A firm that rents analyzers to fuel laboratories needs a benchtop autosampler. It carries one sampling probe from vial to vial, and the analyzer draws the sample through it, so no technician has to stand by. The units are leaned on, knocked and splashed with diesel. They come back, are cleaned and go out again, so worn parts at the probe must be quick to change with hand tools. After a knock the machine may find its home position again, but it must not be bent.

It is a middle-priced instrument. The maker is a small-batch instrument shop. Its budget covers at most six dedicated tools, and one fitter builds each unit by hand.

| Need | Target or limit |
|---|---|
| Volume | 200 a year |
| Size at rest, without cords | 480 mm deep, 300 mm wide, 480 mm high |
| Mass | 12 kg at most |
| Existing racks | two, in oval openings 250 × 78 mm, centres 116 mm apart |
| Vials | 13 to 30 mm wide, up to 125 mm tall, undersides 15 mm above the bench |
| Lowest sampling point | within 5 mm of the vial's underside |
| Speed | 200 mm/s along the racks, 100 mm/s up and down, straight across from rack to rack in 1 s |
| Carried with the probe | 0.1 kg |
| Racks and standards on the deck | 50 N |
| Misuse without lasting damage | 100 N down on the deck or on the outer end of any fixed part above it; 50 N sideways beside the probe |
| Supply | 230 V, 75 W, IEC 60320 C14 inlet |
| Sample | diesel at 1 bar, eighth-inch compression end |
| Signals | two serial ports and a relay contact, nine-pin |
| Safety | IEC 61010-1 |
| Change of probe and its wearing parts | 15 minutes |

**Design reasoning**

## What vials and hands ask for

The rack openings reach 58 + 39 = 97 mm to either side of the middle. The tallest rims stand 15 + 125 = 140 mm above the bench, and the tip must get below 20 mm. The payload is small. The hands set the structure: 100 N at the outer end of whatever reaches over the racks, and 50 N sideways at the probe.

## Reaching two racks from one column

| Choice | Option | At the brief's limits | Verdict |
|---|---|---|---|
| Reach | Racks move under a fixed probe | 250 of rack + 250 of travel = 500 mm, over 480 | out |
| | Cross slide on a long slide | 194 of stroke + about 45 of block + 40 of ends = 279 mm wide; fits, but hangs a second open guide over the vials | out |
| | Two-link arm on the column | 0.1° at a 328 mm reach moves the tip 0.57 mm | out |
| | Swivelling head on one slide | 0.1° at 105 mm moves it 0.18 mm | chosen |
| Carriage guide | Two 12 mm rods, 40 mm apart | simply supported, they bend about 1.1 mm each under the 50 N push; the nose moves 12 mm | out |
| | Rail screwed to the beam, plus one rod | the rail is supported along its length | chosen |
| Probe lift | Screw, 8 mm lead | about 75 N at stall, at 50% efficiency | out |
| | Belt, 16-tooth pulley | 0.19 N m / 5.1 mm = 37 N at stall, kinder to a probe that hits a rack | chosen |

At 97 mm out, the probe stands √(105² − 97²) = 40 mm ahead of or behind the swivel. The carriage runs from 124 to 359 mm from the column's back, which covers both racks. The head turns 340°. The missing 20° lies straight out to one side, and at its edges the probe still reaches 105 × sin 80° = 103 mm.

## A beam held at one end

The beam is an extrusion 55 × 79 mm and 338 mm long, with 3 mm walls, an 8 mm floor for the rail and a 38 mm slot for the carriage. The 100 N hand acts at the end cap's edge, 347 mm from the column: 34.7 N m. The back wall alone has 3 × 79² / 6 = 3,120 mm³, so it would see 11.1 of about 170 MPa. Each upper M4 bolt takes 34.7 / (2 × 0.0735) = 236 N, or 27 MPa, against 210 for the softest stainless.

That hand also presses 77 mm beyond the front feet: 7.7 N m. The machine's 98 N holds it down if the centre of mass lies 79 mm or more behind those feet. With the 1.7 kg carriage right out, the rest must centre within 238 mm of the back. Beam and base do about that, and the column lies far behind, so it does.

The 12 mm rail takes the carriage's roll. Two ball bushings, 56 mm apart on a 12 mm rod, share pitch and yaw with the rail's block. Rail and rod could fight each other, so the rod's ends float until they are tightened in line with the rail.

## Swivel and nose

A hollow spindle turns in two 20 × 32 × 7 bearings, 45 mm apart. The 50 N push acts 177 mm below the swivel face and loads the lower bearing with 50 × (177 + 50) / 45 = 252 N, about a tenth of that size's static rating.

A sideways push makes 50 × 0.105 = 5.25 N m, far more than the motor holds, so the head swings away and must be homed. At its end it meets a 3 mm pin 21.2 mm from the axis: 248 N on a 5 mm lever, or 468 MPa. So the pin is hardened; the shock of arrival comes on top, and is to be tested.

The head's frame is 11 mm thick where it seats on the spindle and 4 mm, with a rib, down most of the nose. I estimate that 50 N bends it 1.2 mm, with another 0.4 mm from beam and slider.

The probe's slider runs on a 6 mm rod, and the probe itself, in a PTFE bush, stops it from turning. A rubber wiper in the bush's lower mouth strips the probe before it enters. The tip travels from 145 to 17 mm above the bench. The lowest nuts under the nose stand at 143.3 mm, 3.3 mm over the tallest vials.

## Three motors

| Axis | Needed | Drive | Rated |
|---|---|---|---|
| Slide | about 1.7 kg to 200 mm/s in 0.1 s: 3.4 N, plus friction | 0.44 N m on 20 teeth, 69 N holding | 35 N |
| Swivel | about 1 kg at 60 mm to 180°/s in 0.1 s: 0.11 N m | 0.19 N m through 16:64 teeth, 0.76 N m holding | 0.5 N m |
| Probe | 1.6 N of weight + about 5 N of wiper; 13 N at the belt with the slider's tilt at a friction of 0.3 | 0.19 N m on 16 teeth, 37 N holding | 20 N |

Without power, wiper and motor detent (0.01 N m / 5.1 mm = 2 N) hold the loaded probe's 1.6 N.

## A deck that is mostly holes

Between the ovals only 38 mm of the 2 mm deck remains. Taken as simply supported, that 250 mm strip sees 6,250 N mm / 25.3 mm³ = 247 MPa under a 100 N hand in its middle, and full racks add about 31. That is over the yield of S235, so I take S355. But the strip really spans about 309 mm, from the deck's unsupported rear edge to the front tube: 7,725 / 25.3 = 305 MPa, and 45 from the racks. Alone it then sags up to 12 mm. At 350 of 355 MPa the deck isn't shown to hold: it needs a stiffening bar under that strip, held up at the column as well as at the front tube, then a load test.

## What 200 a year pays for

Five tools: three moulds, a tray form and an extrusion die.

| Pieces | Material | Process and what it asks |
|---|---|---|
| Base tube | steel S235 | bent to a U |
| Deck | steel S355 | laser, flat |
| Chassis, motor shelf | steel DC01 | laser and folded, 1.5 mm inside radii |
| Column front and band | aluminium 6061-T6, 5052-H32 | milled; cut and formed; welded from outside |
| Beam | aluminium 6063-T6 | extruded; open section, no closed voids |
| Slider, yoke, head frame, foot, guide | aluminium 6061-T6 | milled; fits that must line up are cut in one set-up |
| Spindle | stainless 303 | turned, milled |
| Carriage cover, two head shells | ABS | moulded, 0.6° draft |
| Drip tray | PVC | thermoformed, sloping walls |
| End cap, clamps, lead bridge, probe slider | PA12 | powder printed; slider reamed |
| Bush; probe | PTFE; stainless 316 | turned; bent |

Motors, belts, rail, bushings, bearings, optical home switches, the stop button and the 24 V supply are bought.

## Leads through a turning joint

A 28-way flat cable rolls in a trough inside the beam. Each motor coil end has three ways, so 0.8 A becomes 0.27 A a way, against 0.5 A allowed. The probe drive's leads pass through the spindle's 12 mm bore, with their plugs on, and twist 170° each way between ties above and below. They must be tied with the head at mid-range. The liquid line stays outside, in a wire loop.

## Building and refurbishing

Base, chassis and column go together first, with the stop button in the column's side, then the beam. The carriage slides in from the tip with its rail and rod. The X belt is laid into its clamp through the slot and tensioned at the tip. Yoke and head are built on the bench. Electrics go in from the back, deck and probe last.

The probe lifts out after two set screws, and the wiper is picked out of the bush's mouth. Two screws release guide and bush. One shell opens the probe drive, and the back panel opens the electrics.

## Check against the brief

| Target | Verdict |
|---|---|
| 200 a year, six tools | tools met, five; 200 a year not shown until a build is timed |
| Middle price | not costed |
| 480 × 300 × 480 mm | met: 419.5 × 277.5 × 435 with rear fittings and stop button |
| 12 kg | met at the design mass of 10 kg; weigh the first unit |
| Racks and vials | met for reach; the 3.3 mm over the tallest rims and tip accuracy in 13 mm vials to be tested |
| 5 mm from the underside | met, 2 mm |
| 200 and 100 mm/s | met: rated 35 N for 3.4 N plus friction, and 20 N for 13 N |
| Across in 1 s | met: 135° / 180°/s + 0.1 = 0.85 s |
| 0.1 kg | met: it is 1 N of the probe's 1.6 N |
| Deck, 50 N and 100 N | 100 N not shown, at about 350 of 355 MPa with full racks; stiffen the middle strip, then test |
| 100 N on the beam | beam and bolts met, at 11 of 170 and 27 of 210 MPa; column, end cap and stop button to be tested |
| 50 N sideways | to be tested |
| 230 V, 75 W, C14 | voltage and inlet met; power drawn to be tested, as the supply can give 77 W before losses; if over, motor currents must come down |
| Diesel, eighth-inch end | fitting met; leak test to do |
| Signals | met, three nine-pin sockets |
| IEC 61010-1 | not met until probe and slide are safe for hands; the rest to be tested; the inlet's earth lead has a stud to itself |
| 15 minutes | to be tested |

Weak spots remain. The axes have no encoders, so a knock costs a homing run. Only the controller keeps the nose off the column near home; before release, a wrong run at up to 69 N must be shown to bend nothing. With that force the carriage also closes to 2.5 mm from the column: this pinch is open, and needs a wider gap or a guard. The probe can press on a hand among the vials with up to 37 N, and the mains switch at the back is too far from that hand to be the only stop. So a latching stop button on the column's side breaks the 24 V of all three drives. It stands at least 139 mm from the swivel, and the nose reaches 115 mm. Releasing it starts nothing: the controller homes only on a start command. The push itself is unsolved: on the 10 mm² of the probe's flat end, 37 N is 3.6 MPa. Before release it must be shown to spare a finger, or a guard must be worked out that still lets racks and vials in and out. The model has no guard yet. The wiper's grip is an estimate, and the ABS covers, acrylic window, and polycarbonate lamp and stop-button plate need a soak test in diesel; what crazes needs another plastic.

design.py (build123d, millimetres) builds the pieces and their assembly, and ends with product, the parts list, where each made piece names the folder of its shop programs. Its other words: bodies: what moves as one, the first standing still; joins: how the copies of a body hold; joints: a tree, each at 0 in the pose drawn; after: joints that move first; couples: gears, screws, belts and cables; cables: drawn only; order: each copy with the way it comes from, and how far; show: about six seconds of the product at work; carries: the load of its use; yearly: how many are made in a year; spec: the ratings, loads, sizes and flows of such a product; drives: what moves each axis; tools: tool points with their payload. Part 1 of 4:

FILE: design.py
"""Benchtop X-theta-Z autosampler: a carriage runs along a beam, a head swivels under it, a probe slides on the head's nose."""
import functools
import math

from build123d import *


PITCH = {2.5: 0.45, 3: 0.5, 4: 0.7, 5: 0.8}
CLEAR = {2.5: 2.9, 3: 3.4, 4: 4.5, 5: 5.5}
SINK = {3: 6.8, 5: 11.2}  # countersinks for ISO 10642
PILOT = 3.8  # for ST4.8 tapping screws
DOWEL = 3
CLINCH = {3: (4.2, 6.3, 1.5), 4: (5.4, 7.9, 2)}  # self-clinching nuts: hole, across, high
DRAFT = 0.6  # on the moulded covers
LEAN = math.tan(math.radians(DRAFT))
SLIP, PRESS, LEAD_IN = 0.02, -0.02, 0.4  # reamed and bored seats

# Base. x runs from the column's back, y from the deck's middle, z from the bench.
TUBE_D, TUBE_WALL, TUBE_R = 22, 1.5, 48
TUBE_START, TUBE_FRONT, TUBE_Y, TUBE_Z = 1.5, 397, 121.5, 20.5
TUBE_BOLT_X = 29
CORE_D, CORE_L = 18.7, 24
FOOT_D, FOOT_H, FOOT_WEB, FOOT_X = 18, 8, 3.5, 338
DECK_T, DECK_BACK, DECK_FRONT, DECK_HALF, DECK_R = 2, 69.5, 400.5, 127, 53
OVAL_X, OVAL_Y, OVAL_L, OVAL_END_R, OVAL_HALF, OVAL_CREST_R = 231.5, 58, 250, 32, 39, 150
DECK_HOLE_D, DECK_HOLES = 12, [(377.5, 31), (377.5, -31), (86, 100)]
NOTCH_Y, NOTCH_W, NOTCH_DEEP, SLIT_W, SLIT_DEEP = 51, 34, 6, 3, 8
TAB_SLOT, TAB_PITCH, TAB_ROWS = (12, 2), 211, (-102, -5, 5, 102)
DECK_PINS = [(x, s * TUBE_Y) for x in (85, 275) for s in (-1, 1)]
TRAY_T, TRAY_BACK, TRAY_FRONT, TRAY_HALF, TRAY_R = 1.5, 84, 404, 131, 57
PAN_X, PAN_Y, PAN_L, PAN_W, PAN_R, PAN_DEEP = 238, 54, 232, 100, 16, 5.5
TRAY_SCREW_X = 100
TRAY_HOLES = [(x, s * TUBE_Y) for x in (TRAY_SCREW_X, FOOT_X) for s in (-1, 1)]
SADDLE_L, SADDLE_NEAR, SADDLE_FAR, SADDLE_H = 50, 4.5, 31.5, 25
SADDLE_HOLES = [(-16, 15), (16, 15)]
CORNER_SIZE, CORNER_CHAMFER = (46, 16, 10), 1.2

# Column
COLUMN_X, COLUMN_HALF, COLUMN_Z, HEIGHT, COLUMN_R = 68, 120, TUBE_Z + SADDLE_H / 2, 435, 35
FRONT_T, FRONT_EDGE_R, BAND_T, BACK_T = 4, 3, 2, 1.5
WEB_X = COLUMN_X - FRONT_T
SIDE_SCREW = (TUBE_BOLT_X, 39)
BLANK_X, BLANK_W, BLANK_T, BLANK_Z, BLANK_SHOULDER, BLANK_TOP, BLANK_R = 34, 59, 1.5, 43.5, 119, 153, 15
BLANK_SCREWS = [(BLANK_X + s * 23, z) for z in (48.5, 115.5) for s in (-1, 1)]
PUMP_Z, PUMP_D = 82, 32
RIVET_NUT_D, RIVET_NUT_L, RIVET_NUT_ROOM = 5, 8.5, 7.5  # M3, set in the band, clear of the chassis
BACK_SCREWS = [(s * 110, z) for s in (-1, 1) for z in (53, 205, 357)]
WASHER, LOCK_WASHER = (9, 4.3, 0.8), (8, 4.3, 0.5)  # ISO 7089 and DIN 6798, M4
LAMP, LAMP_D, LAMP_HOLE, LAMP_THREAD, LAMP_L = (-87, 407), 8, 8.3, 11, 18
STOP, STOP_D, STOP_HOLE, STOP_THREAD, STOP_L = (BLANK_X, 290), 16, 16.3, 12, 30  # the stop button, on the column's side
STOP_HEAD, STOP_PLATE, STOP_NUT, STOP_ROOM = (30, 24), (40, 1), (19, 4), 28  # it is clamped to the band; the chassis leaves room for its nut and a socket wrench
WINDOW, WINDOW_SIZE, WINDOW_T, WINDOW_SUNK, WINDOW_GAP = (-67, 387), (62, 16), 1, 0.6, 0.3
STEEL_T, STEEL_R = 2, 1.5  # folded steel
CHASSIS_HALF, CHASSIS_TOP, LIP_Y, FLOOR_HALF, FLOOR_BACK, TAB_Y, TAB_X = COLUMN_HALF - BAND_T - 0.4, 396, 103, 88, 2, 90, (6, 58)
NECK_Y, NECK_TOP = (8, 86), 428  # the chassis behind the beam
STANDOFF_D, STANDOFF_L = 4.2, 10
SUPPLY, SUPPLY_SIZE, SUPPLY_THREADS = (40, 150), (97, 99, 30), [(3, -29), (3, 26)]  # LRS-75 case, two M3 in its bottom
SUPPLY_EARS, PLATE_SIZE, PLATE_T = (107, 80), (117, 90), 2
BOARD, BOARD_SIZE, BOARD_HOLES, BOARD_HOLE, BOARD_T = (24, 270), (120, 100), (110, 90), 3.2, 1.6
CHASSIS_EARTHS, BACK_EARTH, TAG_T = [(-30, 70), (-55, 70)], (-5, 55), 0.8  # steel studs for the earth leads
BOND, BOND_D, BOND_L, BOND_FLANGE, BOND_HOLE, BOND_NUT = (0, 50), 6, 10, 7.5, 8.5, (10, 6, 14.2)  # ISO 13918 stud on the column's front; DIN 6923 nut: flats, high, flange
INLET, INLET_CUT, INLET_FLANGE, INLET_PITCH = (40, 66), (48, 28), (58, 48), 40  # IEC 60320 C14 module
PORTS, PORT_CUT, PORT_PITCH = [(80, 215), (80, 240), (80, 265)], (20, 11.5), 25  # nine-pin D-sub, shell size E
PUMP_JACK, JACK_D, JACK_L = (-70, 228), 8, 13  # outlet for the optional wash pump
LEAD_D, TIE, PLUG, PLUG_TURN, PLUG_TILT = 5.5, (148, 203, 145), (244, 190), 15, 15  # the serial lead behind the machine, its tie and its free plug
VENT, VENT_PITCH, VENT_FIELDS = (44, 4), 9, [(-55, 100), (-55, 365), (0, 365)]

# Beam, carriage and head: heights count from the swivel face.
SWIVEL_Z = 338
LENGTH, CAP_L, CAP_SEAM, CAP_NOTCH = 415, 9, 0.3, (6, 8)
CAP_WALL, CAP_END, CAP_SINK, CAP_SCREWS = 1.2, 2.4, (6.4, 1.9), [(29.5, 43.5), (65.5, 43.5)]
BEAM_Y, BEAM_Z, BEAM_WALL, BEAM_R, SLOT_Z = (20, 75), (4, 83), 3, 2, (33, 71)
BEAM_END = LENGTH - CAP_L
PORT_IN, PORT_BOSS, PORT_THREAD = 5.5, 10, 14  # solid bosses for the end screws
BEAM_PORTS = [(y, z) for y in (BEAM_Y[0] + PORT_IN, BEAM_Y[1] - PORT_IN) for z in (BEAM_Z[0] + PORT_IN, BEAM_Z[1] - PORT_IN)]
BEAM_PIN_D, BEAM_PIN_L, BEAM_PIN_DEEP, BEAM_PIN_Y, BEAM_FLOOR = 4, 24, 10, 57, 8  # dowels from the root plate through the chassis into floor and ceiling
SLOT_PIN, ROUND_PIN = BEAM_PINS = [(BEAM_PIN_Y, BEAM_Z[0] + BEAM_FLOOR / 2), (BEAM_PIN_Y, BEAM_Z[1] - BEAM_FLOOR / 2)]
PIN_SLOT_DEEP, CHASSIS_SLOT = 6.5, (6, 4.2)  # the upper dowel places the beam in round holes; the lower one only stops its roll, in slots that point at the upper
RAIL_X, RAIL_Y, RAIL_Z, RAIL_L, RAIL_W, RAIL_H = 90, 40, BEAM_Z[0] + BEAM_FLOOR, 295, 12, 8  # MGN12 rail on the floor, behind the lip
RAIL_PITCH, RAIL_END, RAIL_SINK, RAIL_SHOULDER = 25, 10, (8, 2.5), (3, 1.5)
RAIL_HOLES = range(RAIL_END, RAIL_L, RAIL_PITCH)
ROD, ROD_D, ROD_L, ROD_FLOAT = (40, 45), 12, 350, 1  # each end of the rod floats until it is screwed tight in line with the rail
ROD_HOLE = ROD_D + ROD_FLOAT
WAY, WAY_SIZE = (51, 63.5), (40, 16)  # for belt and flag
FLAT_Y, FLAT_T, FLAT_SLOT, FLAT_SLOT_Y = 64, 0.3, (20, 5), 63  # the flat cable's lane, in the middle of its trough, and the slot that leads to it
FLAT_WAYS, FLAT_PITCH, COIL_WAYS = 28, 0.5, 3  # the flat cable's conductors, and how many of them share each end of a motor's coil
FLAT_W = (FLAT_WAYS + 1) * FLAT_PITCH
TROUGH_Y, TROUGH_Z, TROUGH_T, TROUGH_LIP = 54.5, 23, 2, (1.5, 3)
FLAT_WAY = (FLAT_SLOT_Y, TROUGH_Z + 1.5)
STRAP_PITCH, STRAP_W, STRAP_T, STRAP_FOOT_D, PAD_SIZE, ROOT_STRAP = 20, 8, 2, 6.4, (12, 8, 1.5), (FLAT_Y, 17)  # clamps at both ends of the flat cable
STRAP_GAP = FLAT_W + 0.5  # between a clamp's feet
ROOT_T, ROOT_SEAT, ROOT_SINK, BOLT_SINK = 10, 3, (11, 3), (8, 4.5)
ROOT_X = WEB_X - STEEL_T - ROOT_T
TIP_T, TIP_INSET, TIP_SPIGOT, TIP_SPIGOT_Z = 4, CAP_WALL + 0.4, 3, (28, 58)
ARM_W, ARM_T, ARM_NOSE, ARM_LEG, X_TAKE_UP, LOCK_PITCH = 16, 4, 6, 5.5, 1.5, 11  # the idler's arm slides in the tip bracket
BUMPER_D, BUMPER_T, ROOT_BUMPER_T = 18, 3, 9.5
X_MOTOR, X_FACE_Z, X_IDLER_X, X_BELT_Z = (25, 43), 48, 385, 66  # the belt passes edgewise between the idler's flange and its arm's leg
SHELF_T, SHELF_Y, SHELF_BACK, SHELF_LEG_Z, SHELF_SCREWS = 2.5, (8, 79), 2.5, 29, [(14, 37), (73, 37)]
X_SWITCH = (42, 67)
X_HOME, X_TRAVEL, X_NOW = 124, 235, 154

# Belts: 2GT, 6 wide. Offsets count outward from the pitch line.
BELT_PITCH, BELT_W, BELT_BACK, BELT_LAND, TOOTH_TIP, TOOTH_HALF = 2, 6, 0.38, -0.25, -1, 0.6
X_TEETH, MOTOR_TEETH, WHEEL_TEETH = 20, 16, 64
X_R, MOTOR_R, WHEEL_R = (n * BELT_PITCH / math.tau for n in (X_TEETH, MOTOR_TEETH, WHEEL_TEETH))
IDLER_HALF, SET_Z, FLAT_R, GRIP_PLAY = 5, 7, 2, 0.1
PULLEYS, IDLER_FLANGES = {X_TEETH: (16, 1.5, 7.5), MOTOR_TEETH: (13, 1, 6)}, {X_TEETH: 18, MOTOR_TEETH: 13}  # across, flange, hub
BIG_MOTOR, SMALL_MOTOR = (42.3, 40, 31), (35.2, 34, 26)  # NEMA 17 and NEMA 14: across, long, screw square
MOTOR_PILOT, PILOT_SEAT, SHAFT_D, SHAFT_L = 22, 22.2, 5, 24
SWITCH_H, SWITCH_HOLES = 13.4, (-3.5, -10.5)

# Carriage: x and y count from the swivel axis.
COVER_R, COVER_WALL, COVER_Z, COVER_BACK, COVER_SLOPE = 53.5, 2, 1.5, BEAM_Y[0] - 1.3, 7.5
BUSHING_D, BUSHING_L, BUSHING_GRIP, BUSHING_X, CIRCLIP_T = 21, 30, 20.4, (-31, 25), 1.2  # LM12UU
RUNNER_X, RUNNER_SIZE, RUNNER_STEEL, RUNNER_H, RUNNER_HOLES, RUNNER_THREAD = sum(BUSHING_X) / 2, (45.4, 27, 10), 32.4, 13, (20, 20), 3.5  # MGN12H block
SOLE_Z, SOLE_T, SOLE_KEY = RAIL_Z + RUNNER_H, 7, 2
LUG_W, LUG_TOP, LUG_Y, BED_BACK, BED_T = 20.3, 57, (24, 53), 70.5, 10
JOINT_Y, NECK_Z, JOINT_THREAD, JOINT_PIN_DEEP, LUG_THREAD = 19, (34, 52), 7.2, 7.5, 6.5
JOINT_SCREWS, JOINT_DOWELS = [(-31, 40), (31, 40)], [(-24.5, 38), (24.5, 38)]
CLAMP_SCREWS, CLAMP_FOOT = [(RUNNER_X + s * 21, 27.5) for s in (-1, 1)], 5
GRIP_L, GRIP_T, GRIP_Z, KEEPER_T, KEEPER_SCREWS = 24, 7, (55, 70.5), 2, [(RUNNER_X + s * 6, 59.5) for s in (-1, 1)]
FLAG_T, X_FLAG_TIP = 0.8, -78
YOKE_Z, GAP_Z, YOKE_HALF, WING_HALF, WING_Y, WING_Z = (3, 52), (7.5, 46), 19, 36, 11, 7
FORK_HALF, FORK_Y, SHAFT_GAP = 27, (-38, -14), 16
BEARING_D, BEARING_BORE, BEARING_W, BEARING_FLANGE = 32, 20, 7, (35, 1.5)  # F6804
JOURNAL_D, JOURNAL_RELIEF, SEAT_L = BEARING_BORE - SLIP, 19.4, 9  # 20 g6, so that the inner rings slide and the wave washer sets their preload
THETA_MOTOR_Y, THETA_BELT_Z, TAKE_UP, MOTOR_PLATE_T = -30, 58, 2, 3
PLATE_SCREWS = [(s * 22.5, y) for y in (-33, -20) for s in (-1, 1)]  # they lock the theta belt's tension, and stand well outside its runs
COVER_SCREWS, COVER_THREAD, LUG_T = [(-30, 15), (30, 15)], 7, 2.5
STOP_PIN, STOP_PIN_L, STOP_PIN_DEEP = (15, 15), 14, 8
COVER_POST, COVER_POST_D, POST_PILOT = (30, -6), 6, 2.4
THETA_SWITCH, POST_L, POST_THREAD = (22, 15), 10, 7.3
JUNCTION, JUNCTION_SIZE, JUNCTION_SCREWS, SPACER_L = (-34.5, 32), (25, 50), [(-26, 18), (-26, 31)], 8
FOLD_X, FOLD_ROOM = -35.5, 1  # the flat cable runs forward beside the belt clamp's foot, and its clamp stands off the crease
WAVE_T, HUB_D, HUB_TOP, VANE_R = 1, 28, 66.5, 24
NECK_D, NUT_T, NUT_FACE, NUT_SLOT = 17, 5, 24, (4, 2)  # lock nut KM3, M17 x 1
SPINDLE_TOP, SPINDLE_BORE, THREAD_FROM, FLANGE_D, FLANGE_Z, SHOULDER_D = 72.5, 12, 65.5, 37, (-22, 1), 23  # the bore passes a JST PH plug of four ways beside the other lead
LEDGE_Z, LUG_PIN_Z, LUG_PIN_ANGLE, KEY_Y, KEY_Z, VANE_ANGLE = -4.5, -2, -45, 7.5, 60, -38
MOTOR_LEAD, SWITCH_LEAD, TIE_W, TIE_T, TIE_BAR, CLIP = 2.4, 2, 2.5, 1, (4, 3.3), (4.8, 2.6)  # the leads, their ties, the bar under a tie, and a snap groove's outside
BRIDGE_Z, BRIDGE_LEGS, BRIDGE_LEG_D, BRIDGE_THREAD, BRIDGE_TIES = 74.8, [(-24, 15), (29, 2)], 6, 8, (-18.5, 22.5)
BUNDLE_Y, BUNDLE_PITCH, BRIDGE_CLIP, BRIDGE_GAP = 6.2, (MOTOR_LEAD + SWITCH_LEAD) / 2, (-9, 18), 1  # side by side lie the leads of Z switch, Z motor and theta switch
SPOUT_D, SPOUT_BORE, SPOUT_Z, SPOUT_RIM, SPOUT_FLARE = SPINDLE_BORE - 1.6, 8, 66, 14, 1.2
THETA_NOW, THETA_RANGE = 232, (100, 440)  # the stop lies toward +y, where the probe is past the last row of vials

# Head: x points to the probe, y toward the bulge.
REACH, SHELL_WALL, BLEND_R = 105, 2, 4
DRUM_H, DRUM_LOW_R, DRUM_EDGE_R, DRUM_MOUTH = 71, 47, (2.5, 6), 52
NOSE_X, NOSE_R, FIN_FLARE, FIN_H, FIN_EDGE_R, NOSE_SLOT = 85, 12, 0.1, 175, 4, 4.4
FIN_BACK = [(1, -6), (-25, -5), (-50, 1), (-75, 15.5), (-100, 32), (-125, 44.5), (-150, 50), (-164, 52.5), (-171, 55.5), (-175.5, 60.5)]  # height, back edge
BULGE_Z, BULGE_EDGE_R = (-9.5, -68), 4
BULGE = [((45.6, -10, 29.5), (45, 18, 29.5), (0, 0, 52)), ((39.6, -10, 29.5), (39, 16, 29.5), (0, 0, 46.5))]  # three circles at its top, three at its bottom
FRAME_Y, FRAME_T, FRAME_R, FRAME_WEB, HUB_Y, HUB_T = 6, 4, 4, 3, 7, 12
FRAME_OUTLINE = [(-18, LEDGE_Z), (28, LEDGE_Z), (32, -3), (81, -3), (81, -171), (66, -171), (61, -165), (55.5, -128), (23, -65), (-18, -65)]
HUB_OUTLINE = [(-30, 10), (45.5, 10), (45.5, -13), (69, -13), (65.5, -65), (-30, -65)]  # the frame is thick where drum and bulge leave room
FRAME_RELIEF = [(54, -134), (76, -181), (54, -181)]  # and thin where the fin rounds off
RIB_X, RIB_W, RIB_H, RIB_Z = 63.75, 3.5, 7, (-157, -47)  # between the belt's runs
HUB_SCREWS = [(s * 12.5, z) for z in (-9, -18.5) for s in (-1, 1)]
Z_MOTOR, Z_IDLERS, Z_TENSIONER, Z_BELT_Y = (25, -41), [(65, -165), (65, -10)], (54.4, -52), 1
TENSIONER_D, Z_TAKE_UP, Z_SWITCH, SWITCH_PAD = 9.5, 4, (58, -27), (14, 6)
CARRIER_X, CARRIER_Y, CARRIER_TIE_X, CARRIER_RAMP, CARRIER_GUARD = (-14, 35.5), 1.2, 11.5, (17, 27), (-5, -3.4)  # under the spindle, then out over the Z belt
CARRIER_EAR, CARRIER_SCREWS = (14, 13, 3), [(-4.5, -34), (2.5, -34)]
NEAR_SCREWS, FAR_SCREWS, BOSS_D = [(-8, -46), (61, -41)], [(-10, -59), (48, -96)], (7.5, 8.6)
Z_ROD_X, Z_ROD_D, Z_ROD_Z, Z_ROD_SEAT = NOSE_X, 6, (-171, -3), 5.96  # pressed into the foot, a slip fit in the block
BLOCK_X, BLOCK_Y, BLOCK_Z, BLOCK_LUG_Z, HEEL_X, HEEL_PITCH = (72.5, 91), -6, (-9.5, -3), -7, 78.5, 6  # block and foot are screwed on behind the slider, and are thin round the rod
SLIDER_D, SLIDER_Z, TAIL_X, TAIL_Y, TAIL_Z, Z_FLAG_SCREW = 12, (-39.5, -11.5), 66.5, -2.3, (-32, -21), (75, -26.5)
SLEEVE_D, SLEEVE_L, SLEEVE_FLANGE, SLEEVE_FIT = 8, 6, (12, 1), 0.04  # a flanged plain bearing in each end of the slider, 30 over both; its press, and its play on the rod
RING_D, RING_Z, RING_BACK, RING_CUP, CHEEK_TOP, BLADE_T, BLADE_TOP = 18, (-32, -24), 98, (14, 1), -10, 3.4, -13
FINGER_T, FINGER_Y, FINGER_TOP, CUP_Z = 2.5, (-7, -2.5), -2, RING_Z[1] - RING_CUP[1]
TOE_R, TOE_HOLE, TOE_Z, TOE_BACK, HEEL_TOP, EARS, EAR_R = 10, 7, (-171, -166), 89, -159.5, [(96.5, -12), (96.5, 12)], 5
GUIDE_T, GUIDE_POST, GUIDE_GAP, POST_D, LIMIT_D = 9, 5.5, 1.2, 8, 6.6
BUSH_D, BUSH_BORE, BUSH_FLANGE, BUSH_L = 11.5, 6.6, 14, 21.5
BUSH_PILOT = 2.5  # the flange stands so deep in the foot, which centres the bush; the guide only holds it up
WIPER_T, WIPER_D, WIPER_BORE, WIPER_GROOVE, WIPER_MOUTH, WIPER_LIP = 1.5, 9, 6, (9.4, 1.7), 7.7, 1  # it floats in its groove: only its own stretch presses it on the probe
PROBE_D, PROBE_WALL, PROBE_TIP, PROBE_KNEE, PROBE_R, PROBE_BEND, PROBE_TURN = 6.35, 1.2, -196, -20, 10, 122, 113
PROBE_TAIL, UNION_SOCKET, UNION_L, PROBE_CHAMFER = 22, 15.2, 27, 0.5  # a quarter-inch compression end takes 15.2 of tube, and 20.6 straight after a bend
PROBE_SEAT, COLLAR, FERRULE = 6.4, (12.7, 6.35), (9, 3)
LOOP, LOOP_WIRE, LOOP_GAP, LOOP_LEG = (10.5, 7.5), 0.8, 5, 7
LOOP_KNEE, LOOP_FLANK, LOOP_BOW_R, LOOP_SHORT = (5, -15), (40, 35), 4, 2  # radius and angle of the bends
Z_RANGE = (-125, 3)  # racks hang through the ovals: the guide clears vials of 125 that stand up to 15 above the bench


# ---------------------------------------------------------------- features that many pieces share
CUT = Mode.SUBTRACT
LOW = (Align.CENTER, Align.CENTER, Align.MIN)
HIGH = (Align.CENTER, Align.CENTER, Align.MAX)


def across_x(x):
    """A plane at x whose points are (y, z)."""
    return Plane.YZ.offset(x)


def across_y(y):
    """A plane at y whose points are (x, z); it faces -y."""
    return Plane.XZ.offset(-y)


def level(z):
    return Plane.XY.offset(z)


def grid(centre, size):
    return [(centre[0] + i * size[0] / 2, centre[1] + j * size[1] / 2) for i in (-1, 1) for j in (-1, 1)]


def block(xs, ys, zs, mode=Mode.ADD):
    with Locations((sum(xs) / 2, sum(ys) / 2, sum(zs) / 2)):
        return Box(*(abs(b - a) for a, b in (xs, ys, zs)), mode=mode)


def disc(d, z0, z1, mode=Mode.ADD):
    with Locations((0, 0, min(z0, z1))):
        return Cylinder(d / 2, abs(z1 - z0), align=LOW, mode=mode)


def pins(plane, points, d, length, mode=Mode.ADD):
    """Cylinders that stand on the plane; a negative length goes into it."""
    with Locations(plane), Locations(*points):
        Cylinder(d / 2, abs(length), align=LOW if length > 0 else HIGH, mode=mode)


def holes(plane, points, d, length):
    pins(plane, points, d, length, CUT)


def drill_depth(m, thread):
    return round(abs(thread) + 2 * PITCH[m], 1)


def tapped(plane, points, m, thread):
    """Blind threads, with the core hole two pitches deeper."""
    holes(plane, points, m, thread)
    holes(plane, points, m - PITCH[m], math.copysign(drill_depth(m, thread), thread))


def sinks(plane, points, m, way=-1):
    with Locations(plane), Locations(*points), Locations(Rot(0 if way > 0 else 180, 0, 0)):
        Cone(SINK[m] / 2, 0, SINK[m] / 2, align=LOW, mode=CUT)


def lead_ins(plane, points, d, way=-1):
    with Locations(plane), Locations(*points), Locations(Rot(0 if way > 0 else 180, 0, 0)):
        Cone(d / 2 + LEAD_IN, d / 2, LEAD_IN, align=LOW, mode=CUT)


def seats(plane, points, d, length):
    """Holes that fit, with a lead-in where they start."""
    holes(plane, points, d, length)
    lead_ins(plane, points, d, length)


def blind_seats(plane, points, d, length):
    """Reamed holes that end in their drill's hole."""
    seats(plane, points, d, length)
    holes(plane, points, round(d - 0.2, 1), length + math.copysign(0.6, length))


def belt_runs(wheels):
    """The tangents round circles (x, y, r), anticlockwise, as (heading, length); a negative r lies outside the loop."""
    runs = []
    for (x0, y0, r0), (x1, y1, r1) in zip(wheels, wheels[1:] + wheels[:1]):
        apart = math.hypot(x1 - x0, y1 - y0)
        runs.append((math.atan2(y1 - y0, x1 - x0) + math.asin((r0 - r1) / apart), math.sqrt(apart**2 - (r0 - r1) ** 2)))
    return runs


def rim(wheel, heading, out=0):
    x, y, r = wheel
    return x + (r + out) * math.sin(heading), y - (r + out) * math.cos(heading)


def wrap(wheel, before, after):
    return (after - before) % math.tau if wheel[2] > 0 else -((before - after) % math.tau)


def hull(wheels, out=0):
    """The face inside a taut line round the circles."""
    headings = [h for h, _ in belt_runs(wheels)]
    edges = []
    for k, wheel in enumerate(wheels):
        before, after, following = headings[k - 1], headings[k], wheels[(k + 1) % len(wheels)]
        edges.append(Edge.make_three_point_arc(*(rim(wheel, before + f * wrap(wheel, before, after), out) for f in (0, 0.5, 1))))
        edges.append(Edge.make_line(rim(wheel, after, out), rim(following, after, out)))
    return Face(Wire(edges))


def column_outline():
    with BuildSketch(mode=Mode.PRIVATE) as s:
        with Locations((0, COLUMN_Z)):
            Rectangle(2 * COLUMN_HALF, HEIGHT - COLUMN_Z, align=(Align.CENTER, Align.MIN))
        fillet(s.vertices().group_by(Axis.Y)[-1], COLUMN_R)
    return s.sketch


def round_front(back, front, half, radius):
    """A plan that is square at the column and round at the free end."""
    with BuildSketch(mode=Mode.PRIVATE) as s:
        with Locations((back, 0)):
            Rectangle(front - back, 2 * half, align=(Align.MIN, Align.CENTER))
        fillet(s.vertices().group_by(Axis.X)[-1], radius)
    return s.sketch


def beam_outline(inset=0, radius=BEAM_R):
    with BuildSketch(mode=Mode.PRIVATE) as s:
        with Locations((sum(BEAM_Y) / 2, sum(BEAM_Z) / 2)):
            RectangleRounded(BEAM_Y[1] - BEAM_Y[0] - 2 * inset, BEAM_Z[1] - BEAM_Z[0] - 2 * inset, radius)
    return s.sketch


def beam_passages(lift=0):
    """What the belt and the flag pass through behind the beam."""
    with BuildSketch(mode=Mode.PRIVATE) as s:
        with Locations((WAY[0], WAY[1] + lift)):
            RectangleRounded(*WAY_SIZE, 3.5)
    return s.sketch


def flat_way(lift=0):
    """The slot that leads the flat cable into its trough."""
    with BuildSketch(mode=Mode.PRIVATE) as s:
        with Locations((FLAT_WAY[0], FLAT_WAY[1] + lift)):
            SlotOverall(*FLAT_SLOT)
    return s.sketch


def lifted(points):
    return [(y, z + SWIVEL_Z) for y, z in points]


def fold(plane, corner, quadrant, length, thickness=STEEL_T):
    """A right-angled bend in folded steel: the quarter ring inside an outer corner of the plane."""
    outer = STEEL_R + thickness
    with BuildSketch(plane, mode=Mode.PRIVATE) as s:
        with Locations((corner[0] - quadrant[0] * outer, corner[1] - quadrant[1] * outer)):
            Circle(outer)
            Circle(STEEL_R, mode=CUT)
            Rectangle(outer, outer, align=tuple(Align.MIN if q > 0 else Align.MAX for q in quadrant), mode=Mode.INTERSECT)
    extrude(s.sketch, length, dir=plane.z_dir)


# ---------------------------------------------------------------- base
def make_base_tube():
    with BuildPart() as p:
        with BuildLine() as path:
            FilletPolyline((TUBE_START, -TUBE_Y), (TUBE_FRONT, -TUBE_Y), (TUBE_FRONT, TUBE_Y), (TUBE_START, TUBE_Y), radius=TUBE_R)
        with BuildSketch(across_x(TUBE_START)):
            with Locations((-TUBE_Y, 0)):
                Circle(TUBE_D / 2)
                Circle(TUBE_D / 2 - TUBE_WALL, mode=CUT)
        sweep(path=path.line)
        outside = TUBE_Y + TUBE_D / 2
        holes(across_y(outside), [(TUBE_BOLT_X, 0)], CLEAR[5], 2 * outside)
        for side in (-1, 1):
            sinks(across_y(side * outside), [(TUBE_BOLT_X, 0)], 5, side)
        holes(level(0), DECK_PINS, DOWEL, TUBE_D)
        holes(level(0), TRAY_HOLES, PILOT, -TUBE_D)
    return p.part


def core_profile():
    r, half = CORE_D / 2, CORE_L / 2
    return [(0, half), (r - 1, half), (r, half - 1), (r, -half), (0, -half)]


def make_tube_core():  # keeps the bolt from crushing the tube
    with BuildPart() as p:
        with BuildSketch(Plane.XZ):
            Polygon(*core_profile(), align=None)
        revolve(axis=Axis.Z)
        holes(across_y(-CORE_D), [(0, 0)], CLEAR[5], -2 * CORE_D)
        sinks(across_y(-TUBE_D / 2), [(0, 0)], 5)
    return p.part


def oval():
    half = OVAL_L / 2 - OVAL_END_R
    return hull([(half, 0, OVAL_END_R), (0, OVAL_HALF - OVAL_CREST_R, OVAL_CREST_R), (-half, 0, OVAL_END_R), (0, OVAL_CREST_R - OVAL_HALF, OVAL_CREST_R)])


def deck_flat():
    with BuildSketch(mode=Mode.PRIVATE) as s:
        add(round_front(DECK_BACK, DECK_FRONT, DECK_HALF, DECK_R))
        fillet(s.vertices().group_by(Axis.X)[0], 2)
        with Locations((OVAL_X, OVAL_Y), (OVAL_X, -OVAL_Y)):
            add(oval(), mode=CUT)
        with Locations(*DECK_HOLES):
            Circle(DECK_HOLE_D / 2, mode=CUT)
        with Locations(*DECK_PINS):
            Circle(DOWEL / 2 + 0.3, mode=CUT)
        with Locations((DECK_BACK, NOTCH_Y), (DECK_BACK, -NOTCH_Y)):
            RectangleRounded(2 * NOTCH_DEEP, NOTCH_W, 1, mode=CUT)
        with Locations((DECK_BACK, 0)):
            SlotOverall(2 * SLIT_DEEP, SLIT_W, mode=CUT)
        with Locations(*[(OVAL_X + side * TAB_PITCH / 2, y) for side in (-1, 1) for y in TAB_ROWS]):
            SlotOverall(*TAB_SLOT, mode=CUT)
    return s.sketch


def make_deck():
    with BuildPart() as p:
        extrude(deck_flat(), DECK_T)
    return p.part


def pans(grow, top):
    """The two drip pans with walls at 45 degrees, grown all round."""
    with BuildPart(mode=Mode.PRIVATE) as p:
        for side in (-1, 1):
            for z in (top, -PAN_DEEP - grow):
                out = z + grow * math.sqrt(2)
                with BuildSketch(level(z)):
                    with Locations((PAN_X, side * PAN_Y)):
                        RectangleRounded(PAN_L + 2 * out, PAN_W + 2 * out, PAN_R + out)
            loft(ruled=True)
        fillet(p.edges().group_by(Axis.Z)[0], 3 + grow)
    return p.part


def make_drip_tray():
    with BuildPart() as p:
        extrude(round_front(TRAY_BACK, TRAY_FRONT, TRAY_HALF, TRAY_R), -TRAY_T)
        add(pans(TRAY_T, -TRAY_T / 2))
        add(pans(0, 1), mode=CUT)
        holes(level(0), TRAY_HOLES, CLEAR[5], -TRAY_T)
    return p.part


def saddle_section():
    with BuildSketch(mode=Mode.PRIVATE) as s:
        with Locations((SADDLE_NEAR, 0)):
            Rectangle(SADDLE_FAR - SADDLE_NEAR, SADDLE_H, align=(Align.MIN, Align.CENTER))
        Circle(TUBE_D / 2, mode=CUT)
    return s.sketch


def make_saddle():  # seats a leg of the base tube under the column
    with BuildPart() as p:
        extrude(Plane.YZ * saddle_section(), SADDLE_L / 2, both=True)
        holes(level(SADDLE_H / 2), SADDLE_HOLES, 5, -SADDLE_H)
        holes(across_y(0), [(0, 0)], 5, -SADDLE_FAR)
    return p.part


WALL_Y = CHASSIS_HALF - STEEL_T
CORNER_HOLES = [(x, y - TUBE_Y + WALL_Y) for x, y in SADDLE_HOLES]
CORNER_THREAD = (0, SIDE_SCREW[1] - COLUMN_Z - STEEL_T)


def corner_section():
    _, wide, high = CORNER_SIZE
    return [(CORNER_CHAMFER, 0), (wide, 0), (wide, high), (0, high), (0, CORNER_CHAMFER)]


def make_corner_block():  # ties the chassis' wall and tab to the saddle, and takes the side screw
    with BuildPart() as p:
        with BuildSketch(Plane.YZ):
            Polygon(*corner_section(), align=None)
        extrude(amount=CORNER_SIZE[0] / 2, both=True)
        holes(level(0), CORNER_HOLES, CLEAR[5], CORNER_SIZE[2])
        holes(across_y(0), [CORNER_THREAD], 4, -CORNER_SIZE[1])
    return p.part


# ---------------------------------------------------------------- column
def window_outline(gap=0):
    with BuildSketch(mode=Mode.PRIVATE) as s:
        RectangleRounded(WINDOW_SIZE[0] + 2 * gap, WINDOW_SIZE[1] + 2 * gap, 3 + gap)
    return s.sketch


def make_column_front():
    with BuildPart() as p:
        extrude(column_outline(), FRONT_T)
        fillet(p.edges().group_by(Axis.Z)[-1].sort_by(Axis.Y)[1:], FRONT_EDGE_R)
        extrude(Pos(*WINDOW, FRONT_T) * window_outline(WINDOW_GAP), -WINDOW_SUNK, mode=CUT)
        holes(level(0), [LAMP], LAMP_HOLE, FRONT_T)
        extrude(beam_passages(SWIVEL_Z), FRONT_T, mode=CUT)
        extrude(flat_way(SWIVEL_Z), FRONT_T, mode=CUT)
        holes(level(0), lifted([ROD]), ROD_HOLE, FRONT_T)
        holes(level(0), lifted(BEAM_PORTS + BEAM_PINS), CLEAR[4], FRONT_T)
    return p.part


def make_column_band():
    with BuildPart() as p:
        with BuildSketch(across_x(BACK_T)) as s:
            add(column_outline())
            with Locations((0, COLUMN_Z)):
                RectangleRounded(2 * (COLUMN_HALF - BAND_T), 2 * (HEIGHT - BAND_T - COLUMN_Z), COLUMN_R - BAND_T, mode=CUT)
        extrude(amount=WEB_X - BACK_T)
        holes(across_y(COLUMN_HALF), [SIDE_SCREW], CLEAR[4], 2 * COLUMN_HALF)
        holes(across_y(-COLUMN_HALF), BLANK_SCREWS, RIVET_NUT_D, -BAND_T)
        holes(across_y(-COLUMN_HALF), [(BLANK_X, PUMP_Z)], PUMP_D, -BAND_T)
        holes(across_y(-COLUMN_HALF), [STOP], STOP_HOLE, -BAND_T)
    return p.part


def blank_flat():
    with BuildSketch(mode=Mode.PRIVATE) as s:
        corner = BLANK_W / 2 - 2
        add(hull([(BLANK_X + corner, BLANK_Z + 2, 2), (BLANK_X + corner - 3, BLANK_SHOULDER - 3, 5), (BLANK_X, BLANK_TOP - BLANK_R, BLANK_R),
                  (BLANK_X - corner + 3, BLANK_SHOULDER - 3, 5), (BLANK_X - corner, BLANK_Z + 2, 2)]))
        with Locations(*BLANK_SCREWS):
            Circle(CLEAR[3] / 2, mode=CUT)
    return s.sketch


def make_pump_blank():
    with BuildPart() as p:
        extrude(blank_flat(), BLANK_T)
    return p.part


def make_window():
    with BuildPart() as p:
        extrude(window_outline(), WINDOW_T)
    return p.part


INLET_SCREWS = [(INLET[0], INLET[1] + s * INLET_PITCH / 2) for s in (-1, 1)]
PORT_SCREWS = [(y + s * PORT_PITCH / 2, z) for y, z in PORTS for s in (-1, 1)]


def back_flat():
    with BuildSketch(mode=Mode.PRIVATE) as s:
        add(column_outline())
        with Locations(*BACK_SCREWS):
            Circle(CLEAR[4] / 2, mode=CUT)
        with Locations(INLET):
            RectangleRounded(*INLET_CUT, 1, mode=CUT)
        with Locations(PUMP_JACK):
            Circle(JACK_D / 2 + 0.1, mode=CUT)
        with Locations(*PORTS):
            RectangleRounded(PORT_CUT[0] - 1.6, PORT_CUT[1], 2, mode=CUT)
        for points, d in ((PORT_SCREWS, 3.2), (INLET_SCREWS, CLINCH[3][0]), ([BACK_EARTH], 4)):
            with Locations(*points):
                Circle(d / 2, mode=CUT)
        with Locations(*VENT_FIELDS), GridLocations(0, VENT_PITCH, 1, 7):
            SlotOverall(*VENT, mode=CUT)
    return s.sketch


def make_back_panel():
    with BuildPart() as p:
        extrude(back_flat(), BACK_T)
    return p.part


STANDOFFS = grid(SUPPLY, SUPPLY_EARS) + grid(BOARD, BOARD_HOLES)
SADDLE_SCREWS = [(TUBE_BOLT_X + x, s * (TUBE_Y - y)) for s in (-1, 1) for x, y in SADDLE_HOLES]
BEND = STEEL_R + STEEL_T


def web_flat():
    with BuildSketch(mode=Mode.PRIVATE) as s:
        with Locations((0, COLUMN_Z + BEND)):
            Rectangle(2 * (CHASSIS_HALF - BEND), CHASSIS_TOP - COLUMN_Z - BEND, align=(Align.CENTER, Align.MIN))
        with Locations((sum(NECK_Y) / 2, CHASSIS_TOP)):
            RectangleRounded(NECK_Y[1] - NECK_Y[0], 2 * (NECK_TOP - CHASSIS_TOP), 4)
        add(beam_passages(SWIVEL_Z), mode=CUT)
        add(flat_way(SWIVEL_Z), mode=CUT)
        for points, d in ((lifted([ROD]), ROD_HOLE), (lifted(BEAM_PORTS), CLEAR[4]), (STANDOFFS, STANDOFF_D), (CHASSIS_EARTHS, 4), ([BOND], BOND_HOLE)):
            with Locations(*points):
                Circle(d / 2, mode=CUT)
        with Locations(*lifted([SLOT_PIN])):
            SlotOverall(*CHASSIS_SLOT, rotation=90, mode=CUT)
    return s.sketch


def make_chassis():  # the column's frame
    foot, high = COLUMN_Z + BEND, CHASSIS_TOP - COLUMN_Z - BEND
    with BuildPart() as p:
        extrude(across_x(WEB_X - STEEL_T) * web_flat(), STEEL_T)
        fold(across_y(FLOOR_HALF), (WEB_X, COLUMN_Z), (1, -1), 2 * FLOOR_HALF)
        block((FLOOR_BACK, WEB_X - BEND), (-FLOOR_HALF, FLOOR_HALF), (COLUMN_Z, COLUMN_Z + STEEL_T))
        for s in (-1, 1):
            side = s * CHASSIS_HALF
            fold(level(foot), (WEB_X, side), (1, s), high)
            block((BACK_T + BEND, WEB_X - BEND), (side, side - s * STEEL_T), (foot, CHASSIS_TOP))
            fold(level(foot), (BACK_T, side), (-1, s), high)
            block((BACK_T, BACK_T + STEEL_T), (side - s * BEND, s * LIP_Y), (foot, CHASSIS_TOP))
            fold(across_x(TAB_X[0]), (side, COLUMN_Z), (s, -1), TAB_X[1] - TAB_X[0])
            block(TAB_X, (side - s * BEND, s * TAB_Y), (COLUMN_Z, COLUMN_Z + STEEL_T))
        holes(level(COLUMN_Z), SADDLE_SCREWS, CLEAR[5], STEEL_T)
        seats(across_x(WEB_X - STEEL_T), lifted([ROUND_PIN]), BEAM_PIN_D + SLIP, STEEL_T)
        holes(across_x(BACK_T), BACK_SCREWS, CLINCH[4][0], STEEL_T)
        holes(across_y(CHASSIS_HALF), [SIDE_SCREW], CLEAR[4], 2 * CHASSIS_HALF)
        holes(across_y(-CHASSIS_HALF), BLANK_SCREWS, RIVET_NUT_ROOM, -BEND)
        holes(across_y(-CHASSIS_HALF), [(BLANK_X, PUMP_Z)], PUMP_D, -STEEL_T)
        holes(across_y(-CHASSIS_HALF), [STOP], STOP_ROOM, -STEEL_T)
    return p.part


def plate_flat():
    with BuildSketch(mode=Mode.PRIVATE) as s:
        RectangleRounded(*PLATE_SIZE, 4)
        with Locations(*grid((0, 0), SUPPLY_EARS), *SUPPLY_THREADS):
            Circle(CLEAR[3] / 2, mode=CUT)
    return s.sketch


def make_supply_plate():  # the supply comes out on it through the column's back
    with BuildPart() as p:
        extrude(plate_flat(), PLATE_T)
    return p.part


def make_main_board():
    with BuildPart() as p:
        with BuildSketch():
            Rectangle(*BOARD_SIZE)
        extrude(amount=BOARD_T)
        holes(level(0), grid((0, 0), BOARD_HOLES), BOARD_HOLE, BOARD_T)
    return p.part


# ---------------------------------------------------------------- beam
def beam_section():  # an open section without voids
    back, shoulder = BEAM_Y[1] - BEAM_WALL, RAIL_Y + RAIL_W / 2
    with BuildSketch(mode=Mode.PRIVATE) as s:
        add(beam_outline())
        add(beam_outline(BEAM_WALL, 1), mode=CUT)
        with Locations(*BEAM_PORTS):
            RectangleRounded(2 * (PORT_BOSS - PORT_IN), 2 * (PORT_BOSS - PORT_IN), 4.4)
        for y, z in BEAM_PORTS:
            outward = tuple(Align.MAX if v < sum(span) / 2 else Align.MIN for v, span in ((y, BEAM_Y), (z, BEAM_Z)))
            with Locations((y, z)):
                Rectangle(3, 2 * (PORT_BOSS - PORT_IN), align=(outward[0], Align.CENTER))
                Rectangle(2 * (PORT_BOSS - PORT_IN), 3, align=(Align.CENTER, outward[1]))
        with Locations((BEAM_PIN_Y, BEAM_Z[1] - BEAM_FLOOR)):
            RectangleRounded(BEAM_FLOOR, BEAM_FLOOR - 0.5, 2.5, align=(Align.CENTER, Align.MIN))
        for ys, zs in (((BEAM_Y[0] + BEAM_WALL, back), (BEAM_Z[0], RAIL_Z)), ((shoulder, shoulder + RAIL_SHOULDER[0]), (RAIL_Z, RAIL_Z + RAIL_SHOULDER[1])),
                       ((TROUGH_Y, back), (TROUGH_Z - TROUGH_T, TROUGH_Z)), ((TROUGH_Y, TROUGH_Y + TROUGH_LIP[0]), (TROUGH_Z, TROUGH_Z + TROUGH_LIP[1]))):
            with Locations((ys[0], zs[0])):
                Rectangle(ys[1] - ys[0], zs[1] - zs[0], align=Align.MIN)
        with Locations((BEAM_Y[0], sum(SLOT_Z) / 2)):
            Rectangle(3 * BEAM_WALL, SLOT_Z[1] - SLOT_Z[0], mode=CUT)
        fillet([v for v in s.vertices() if min(abs(v.Y - z) for z in (*SLOT_Z, TROUGH_Z - TROUGH_T, TROUGH_Z + TROUGH_LIP[1])) < 0.01], 0.6)
    return s.sketch


RAIL_SCREWS = [(RAIL_Y, RAIL_X - COLUMN_X + x) for x in RAIL_HOLES]


def pin_slot():
    """In the underside at the root, with a flared mouth."""
    half, flare = (BEAM_PIN_D + SLIP) / 2, 2
    flank = [(half + flare, -3 * flare), (half + flare, LEAD_IN - flare), (half, LEAD_IN), (half, BEAM_PIN_DEEP)]
    with BuildSketch(across_y(BEAM_Z[0]), mode=Mode.PRIVATE) as s:
        with Locations((BEAM_PIN_Y, 0)):
            Polygon(*flank, *[(-y, along) for y, along in flank[::-1]], align=None)
        with Locations((BEAM_PIN_Y, BEAM_PIN_DEEP)):
            Circle(half)
    return s.sketch


def make_beam():
    with BuildPart() as p:
        extrude(beam_section(), BEAM_END - COLUMN_X)
        tapped(level(0), BEAM_PORTS, 4, PORT_THREAD)
        tapped(level(BEAM_END - COLUMN_X), BEAM_PORTS, 4, -PORT_THREAD)
        seats(level(0), [ROUND_PIN], BEAM_PIN_D + SLIP, BEAM_PIN_DEEP)
        extrude(pin_slot(), -PIN_SLOT_DEEP, mode=CUT)
        holes(across_y(BEAM_Z[0]), RAIL_SCREWS, CLEAR[4], -BEAM_FLOOR)
        holes(across_y(BEAM_Z[0]), RAIL_SCREWS, RAIL_SINK[0], -RAIL_SINK[1])
    return p.part


def root_outline():
    with BuildSketch(mode=Mode.PRIVATE) as s:
        with Locations((sum(SHELF_Y) / 2, sum(BEAM_Z) / 2)):
            RectangleRounded(SHELF_Y[1] - SHELF_Y[0], BEAM_Z[1] - BEAM_Z[0], BEAM_R)
    return s.sketch


STRAP_HOLES = [(s * STRAP_PITCH / 2, 0) for s in (-1, 1)]
ROOT_STRAP_SCREWS = [(ROOT_STRAP[0] + y, ROOT_STRAP[1]) for y, _ in STRAP_HOLES]
STRAP_FOOT = FLAT_T + PAD_SIZE[2]


def make_root_plate():  # hangs in the chassis on its dowels, holds the rod and bolts the beam on
    with BuildPart() as p:
        extrude(root_outline(), ROOT_T)
        extrude(beam_passages(), ROOT_T, mode=CUT)
        extrude(flat_way(), ROOT_T, mode=CUT)
        holes(level(0), BEAM_PORTS, CLEAR[4], ROOT_T)
        holes(level(0), BEAM_PORTS, *BOLT_SINK)
        holes(level(0), SHELF_SCREWS, 4, ROOT_T)
        holes(level(0), ROOT_STRAP_SCREWS, 3, ROOT_T)
        seats(level(ROOT_T), BEAM_PINS, BEAM_PIN_D + PRESS, -ROOT_T)
        seats(level(ROOT_T), [ROD], ROD_HOLE, -ROOT_SEAT)
        holes(level(0), [ROD], 5 + ROD_FLOAT, ROOT_T)
        holes(level(0), [ROD], *ROOT_SINK)
    return p.part


def make_cable_clamp():  # stands on two feet, and squeezes a foam pad by a quarter onto the flat cable
    with BuildPart() as p:
        with BuildSketch(level(STRAP_FOOT)):
            SlotCenterToCenter(STRAP_PITCH, STRAP_W)
        extrude(amount=STRAP_T)
        pins(level(0), STRAP_HOLES, STRAP_FOOT_D, STRAP_FOOT)
        block((-STRAP_GAP / 2, STRAP_GAP / 2), (-STRAP_W / 2, STRAP_W / 2), (0, STRAP_FOOT), CUT)
        holes(level(0), STRAP_HOLES, CLEAR[3], STRAP_FOOT + STRAP_T)
    return p.part


X_SWITCH_SCREWS = [(X_SWITCH[0] + x, X_SWITCH[1]) for x in SWITCH_HOLES]


def motor_holes(centre, size):
    """For a motor's pilot and its four screws."""
    with BuildSketch(mode=Mode.PRIVATE) as s:
        for points, d in (([centre], PILOT_SEAT), (grid(centre, [size[2]] * 2), CLEAR[3])):
            with Locations(*points):
                Circle(d / 2)
    return s.sketch

SHELF_TOP, SHELF_BEND = X_FACE_Z + SHELF_T, STEEL_R + SHELF_T


def make_motor_shelf():
    with BuildPart() as p:
        block((SHELF_BACK, ROOT_X - SHELF_BEND), SHELF_Y, (X_FACE_Z, SHELF_TOP))
        fold(across_y(SHELF_Y[1]), (ROOT_X, SHELF_TOP), (1, 1), SHELF_Y[1] - SHELF_Y[0], SHELF_T)
        block((ROOT_X - SHELF_T, ROOT_X), SHELF_Y, (SHELF_LEG_Z, SHELF_TOP - SHELF_BEND))
        extrude(level(X_FACE_Z) * motor_holes(X_MOTOR, BIG_MOTOR), SHELF_T, mode=CUT)
        holes(level(X_FACE_Z), X_SWITCH_SCREWS, 2.5, SHELF_T)
        holes(across_x(ROOT_X), SHELF_SCREWS, CLEAR[4], -SHELF_T)
    return p.part


ARM_Z = X_BELT_Z + IDLER_HALF
ARM_X, LEG_X = (X_IDLER_X - ARM_NOSE, BEAM_END + TIP_T), (BEAM_END - X_TAKE_UP - ARM_LEG, BEAM_END - X_TAKE_UP)
ARM_Y, ARM_WAY, ARM_SLOT = (X_MOTOR[1] - ARM_W / 2, X_MOTOR[1] + ARM_W / 2), (X_MOTOR[1], ARM_Z + ARM_T / 2), (ARM_W + ARM_T + 0.2, ARM_T + 0.2)
TENSION_SCREW, LOCK_SCREWS = (X_MOTOR[1], X_BELT_Z), [(X_MOTOR[1] + s * LOCK_PITCH / 2, X_BELT_Z) for s in (-1, 1)]


def tip_spigot():
    with BuildSketch(mode=Mode.PRIVATE) as s:
        with Locations((sum(BEAM_Y) / 2, sum(TIP_SPIGOT_Z) / 2)):
            RectangleRounded(BEAM_Y[1] - BEAM_Y[0] - 2 * BEAM_WALL - ROD_FLOAT, TIP_SPIGOT_Z[1] - TIP_SPIGOT_Z[0], 2)
    return s.sketch


def make_tip_bracket():
    with BuildPart() as p:
        extrude(beam_outline(TIP_INSET), TIP_T)
        extrude(tip_spigot(), -TIP_SPIGOT)
        chamfer(p.edges().group_by(Axis.Z)[0], LEAD_IN)
        seats(level(-TIP_SPIGOT), [ROD], ROD_D + SLIP, TIP_T + TIP_SPIGOT)
        holes(level(TIP_T), BEAM_PORTS, 4 + ROD_FLOAT, -TIP_T)
        holes(level(TIP_T), CAP_SCREWS, 3, -TIP_T - TIP_SPIGOT)
        holes(level(0), [TENSION_SCREW], CLEAR[3], TIP_T)
        holes(level(0), LOCK_SCREWS, 3, TIP_T)
        with BuildSketch():
            with Locations(ARM_WAY):
                SlotOverall(*ARM_SLOT)
        extrude(amount=TIP_T, mode=CUT)
    return p.part


def make_idler_arm():  # a screw in line with the belt draws its leg toward the tip, and two set screws lock it; its tail keeps it from turning
    with BuildPart() as p:
        block(ARM_X, ARM_Y, (ARM_Z, ARM_Z + ARM_T))
        block(LEG_X, ARM_Y, (X_BELT_Z - IDLER_HALF, ARM_Z))
        holes(level(ARM_Z), [(X_IDLER_X, X_MOTOR[1])], 3, ARM_T)
        holes(across_x(LEG_X[0]), [TENSION_SCREW], 3, ARM_LEG)
    return p.part


def make_end_cap():  # a cover only: it bears on the tip bracket, over that one's screws
    with BuildPart() as p:
        extrude(level(CAP_SEAM) * beam_outline(), CAP_L - CAP_SEAM)
        fillet(p.edges().group_by(Axis.Z)[-1], 1)
        extrude(beam_outline(CAP_WALL, 1), CAP_L - CAP_END, mode=CUT)
        block((BEAM_Y[0], BEAM_Y[0] + 5), (SLOT_Z[1] - CAP_NOTCH[1], SLOT_Z[1]), (0, CAP_NOTCH[0]), CUT)
        pins(level(TIP_T), CAP_SCREWS, 10, CAP_L - CAP_END - TIP_T)
        holes(level(0), CAP_SCREWS, CLEAR[3], CAP_L)
        holes(level(CAP_L), CAP_SCREWS, CAP_SINK[0], -CAP_SINK[1])
    return p.part


# ---------------------------------------------------------------- carriage
def cover_body(inset):
    high = BEAM_Z[1] + 10
    with BuildPart(mode=Mode.PRIVATE) as p:
        with Locations((0, 0, COVER_Z)):
            Cone(COVER_R - inset, COVER_R - inset - LEAN * high, high, align=LOW)
        split(bisect_by=Plane(Pos(0, BEAM_Y[0], BEAM_Z[1] - inset) * Rot(COVER_SLOPE, 0, 0)), keep=Keep.BOTTOM)
        if not inset:
            fillet(p.edges().sort_by(Axis.Z)[-1], 1.8)
    return p.part


def cover_mouth(front, bottom):
    """The room between the jambs of the cover's open back."""
    half, high = math.sqrt((COVER_R - COVER_WALL) ** 2 - COVER_BACK**2) - 0.2, BEAM_Z[1]
    with BuildPart(mode=Mode.PRIVATE) as p:
        with BuildSketch(across_y(front)):
            Polygon((-half, COVER_Z), (half, COVER_Z), (half - 1.1 * LEAN * high, high), (1.1 * LEAN * high - half, high), align=None)
        extrude(amount=-COVER_R)
        split(bisect_by=level(bottom), keep=Keep.TOP)
    return p.part


def cover_fittings():
    """Two jambs, each with a lug that is screwed up against the yoke, and a cored post that stands on its ledge."""
    x, y = COVER_SCREWS[1]
    with BuildPart(mode=Mode.PRIVATE) as p:
        block((-COVER_R, COVER_R), (WING_Y, COVER_R), (COVER_Z, BEAM_Z[1]))
        split(bisect_by=Plane((0, y + 1, COVER_Z), z_dir=(0, 1, 2 * LEAN)), keep=Keep.TOP)
        add(cover_mouth(WING_Y, COVER_Z), mode=CUT)
        for s in (-1, 1):
            block((s * (x - 5), s * (x + 14)), (WING_Y, COVER_R), (WING_Z - LUG_T, WING_Z))
            block((s * x, s * COVER_R), (y + 1, COVER_R), (WING_Z - LUG_T, WING_Z))
        holes(level(WING_Z), COVER_SCREWS, CLEAR[3], -LUG_T)
        high = BEAM_Z[1] - YOKE_Z[1]
        with Locations((*COVER_POST, YOKE_Z[1])):
            Cone(COVER_POST_D / 2, COVER_POST_D / 2 + LEAN * high, high, align=LOW)
            Cone(POST_PILOT / 2, POST_PILOT / 2 - LEAN * high, high, align=LOW, mode=CUT)
        add(cover_body(COVER_WALL / 2), mode=Mode.INTERSECT)
    return p.part


def make_carriage_cover():
    with BuildPart() as p:
        add(cover_body(0))
        add(cover_body(COVER_WALL), mode=CUT)
        add(cover_fittings())
        split(bisect_by=across_y(COVER_BACK), keep=Keep.TOP)
    return p.part


LUGS = [(x - LUG_W / 2, x + LUG_W / 2) for x in BUSHING_X]
RUNNER_SCREWS, KEY_BACK = grid((RUNNER_X, RAIL_Y), RUNNER_HOLES), RAIL_Y - RUNNER_SIZE[1] / 2
FOLD_AT = Pos(FOLD_X, FLAT_Y)  # the flat cable is folded once here, from its lane toward the junction board
FOLD_STRAP = FOLD_AT * Pos(FOLD_ROOM, -FOLD_ROOM) * Rot(0, 0, -45) * Pos(STRAP_PITCH / 4, 0)
FLAG_SCREWS = [tuple((FOLD_STRAP * Pos(*hole)).position)[:2] for hole in STRAP_HOLES]


def make_x_slider():  # its sole is screwed to the rail's block, which takes the carriage's roll
    ends = (LUGS[0][0], LUGS[1][1])
    with BuildPart() as p:
        block(ends, LUG_Y, (SOLE_Z, SOLE_Z + SOLE_T))
        block(ends, (LUG_Y[0], KEY_BACK), (SOLE_Z - SOLE_KEY, SOLE_Z))
        for lug in LUGS:
            block(lug, LUG_Y, (SOLE_Z, LUG_TOP))
            block(lug, (JOINT_Y, LUG_Y[0]), NECK_Z)
        block(LUGS[0], (LUG_Y[1], BED_BACK), (LUG_TOP - BED_T, LUG_TOP))
        seats(across_x(ends[0]), [ROD], BUSHING_D + SLIP, ends[1] - ends[0])
        lead_ins(across_x(ends[1]), [ROD], BUSHING_D + SLIP)
        holes(level(SOLE_Z), RUNNER_SCREWS, CLEAR[3], SOLE_T)
        tapped(across_y(JOINT_Y), JOINT_SCREWS, 4, -JOINT_THREAD)
        blind_seats(across_y(JOINT_Y), JOINT_DOWELS, DOWEL + PRESS, -JOINT_PIN_DEEP)
        tapped(level(LUG_TOP), CLAMP_SCREWS + FLAG_SCREWS, 3, -LUG_THREAD)
    return p.part


def belt_grip(length, depth):
    """A toothed slot along x round the pitch line, with a tooth in its middle."""
    with BuildSketch(mode=Mode.PRIVATE) as s:
        with Locations((0, -(BELT_BACK + BELT_LAND) / 2)):
            Rectangle(length + 2, BELT_BACK - BELT_LAND + 2 * GRIP_PLAY)
        with Locations((0, -TOOTH_TIP - TOOTH_HALF)), GridLocations(BELT_PITCH, 0, int(length / 4) * 2 + 1, 1):
            Circle(TOOTH_HALF + GRIP_PLAY)
    return extrude(s.sketch, depth, mode=Mode.PRIVATE)


X_RUN_Y = X_MOTOR[1] - X_R
GRIP_Y = (X_RUN_Y - BELT_BACK, X_RUN_Y - BELT_BACK + GRIP_T)


def make_belt_clamp():  # bridges the lugs; the X belt is laid into its teeth from the front, through the beam's slot
    half, reach, front = GRIP_L / 2, CLAMP_SCREWS[1][0] - RUNNER_X + 3.5, LUG_Y[0] + 0.5
    with BuildPart() as p:
        with BuildSketch(level(LUG_TOP)):
            with Locations((RUNNER_X, 0)):
                Polygon((half, front), (reach, front), (reach, front + 6.5), (half + 2, GRIP_Y[1]), (half, GRIP_Y[1]), align=None)
        extrude(amount=CLAMP_FOOT)
        mirror(about=across_x(RUNNER_X))
        holes(across_x(LUGS[0][1]), [ROD], BUSHING_D + 5, LUGS[1][0] - LUGS[0][1])
        block((RUNNER_X - half, RUNNER_X + half), GRIP_Y, GRIP_Z)
        add(Pos(RUNNER_X, X_RUN_Y, X_BELT_Z - BELT_W / 2) * belt_grip(GRIP_L, BELT_W + 0.3), mode=CUT)
        holes(level(LUG_TOP), CLAMP_SCREWS, CLEAR[3], CLAMP_FOOT)
        holes(across_y(GRIP_Y[0]), KEEPER_SCREWS, INSERT_D, -GRIP_T)
    return p.part


def keeper_flat():
    with BuildSketch(mode=Mode.PRIVATE) as s:
        with Locations((RUNNER_X, sum(GRIP_Z) / 2)):
            RectangleRounded(GRIP_L - 1, GRIP_Z[1] - GRIP_Z[0], 1)
        with Locations(*KEEPER_SCREWS):
            Circle(CLEAR[3] / 2, mode=CUT)
    return s.sketch


def make_belt_keeper():  # lies on the X belt's back and shuts it in the clamp's teeth
    with BuildPart() as p:
        extrude(keeper_flat(), KEEPER_T)
    return p.part


def x_flag_flat():
    front = FLAG_SCREWS[1][1] - STRAP_W / 2
    with BuildSketch(mode=Mode.PRIVATE) as s:
        with Locations((BUSHING_X[0], front)):
            RectangleRounded(LUG_W, BED_BACK - front, 1, align=(Align.CENTER, Align.MIN))
        with Locations((X_FLAG_TIP, X_SWITCH[1])):
            Rectangle(BUSHING_X[0] - X_FLAG_TIP, 4, align=(Align.MIN, Align.CENTER))
        with Locations(*FLAG_SCREWS):
            Circle(CLEAR[3] / 2, mode=CUT)
    return s.sketch
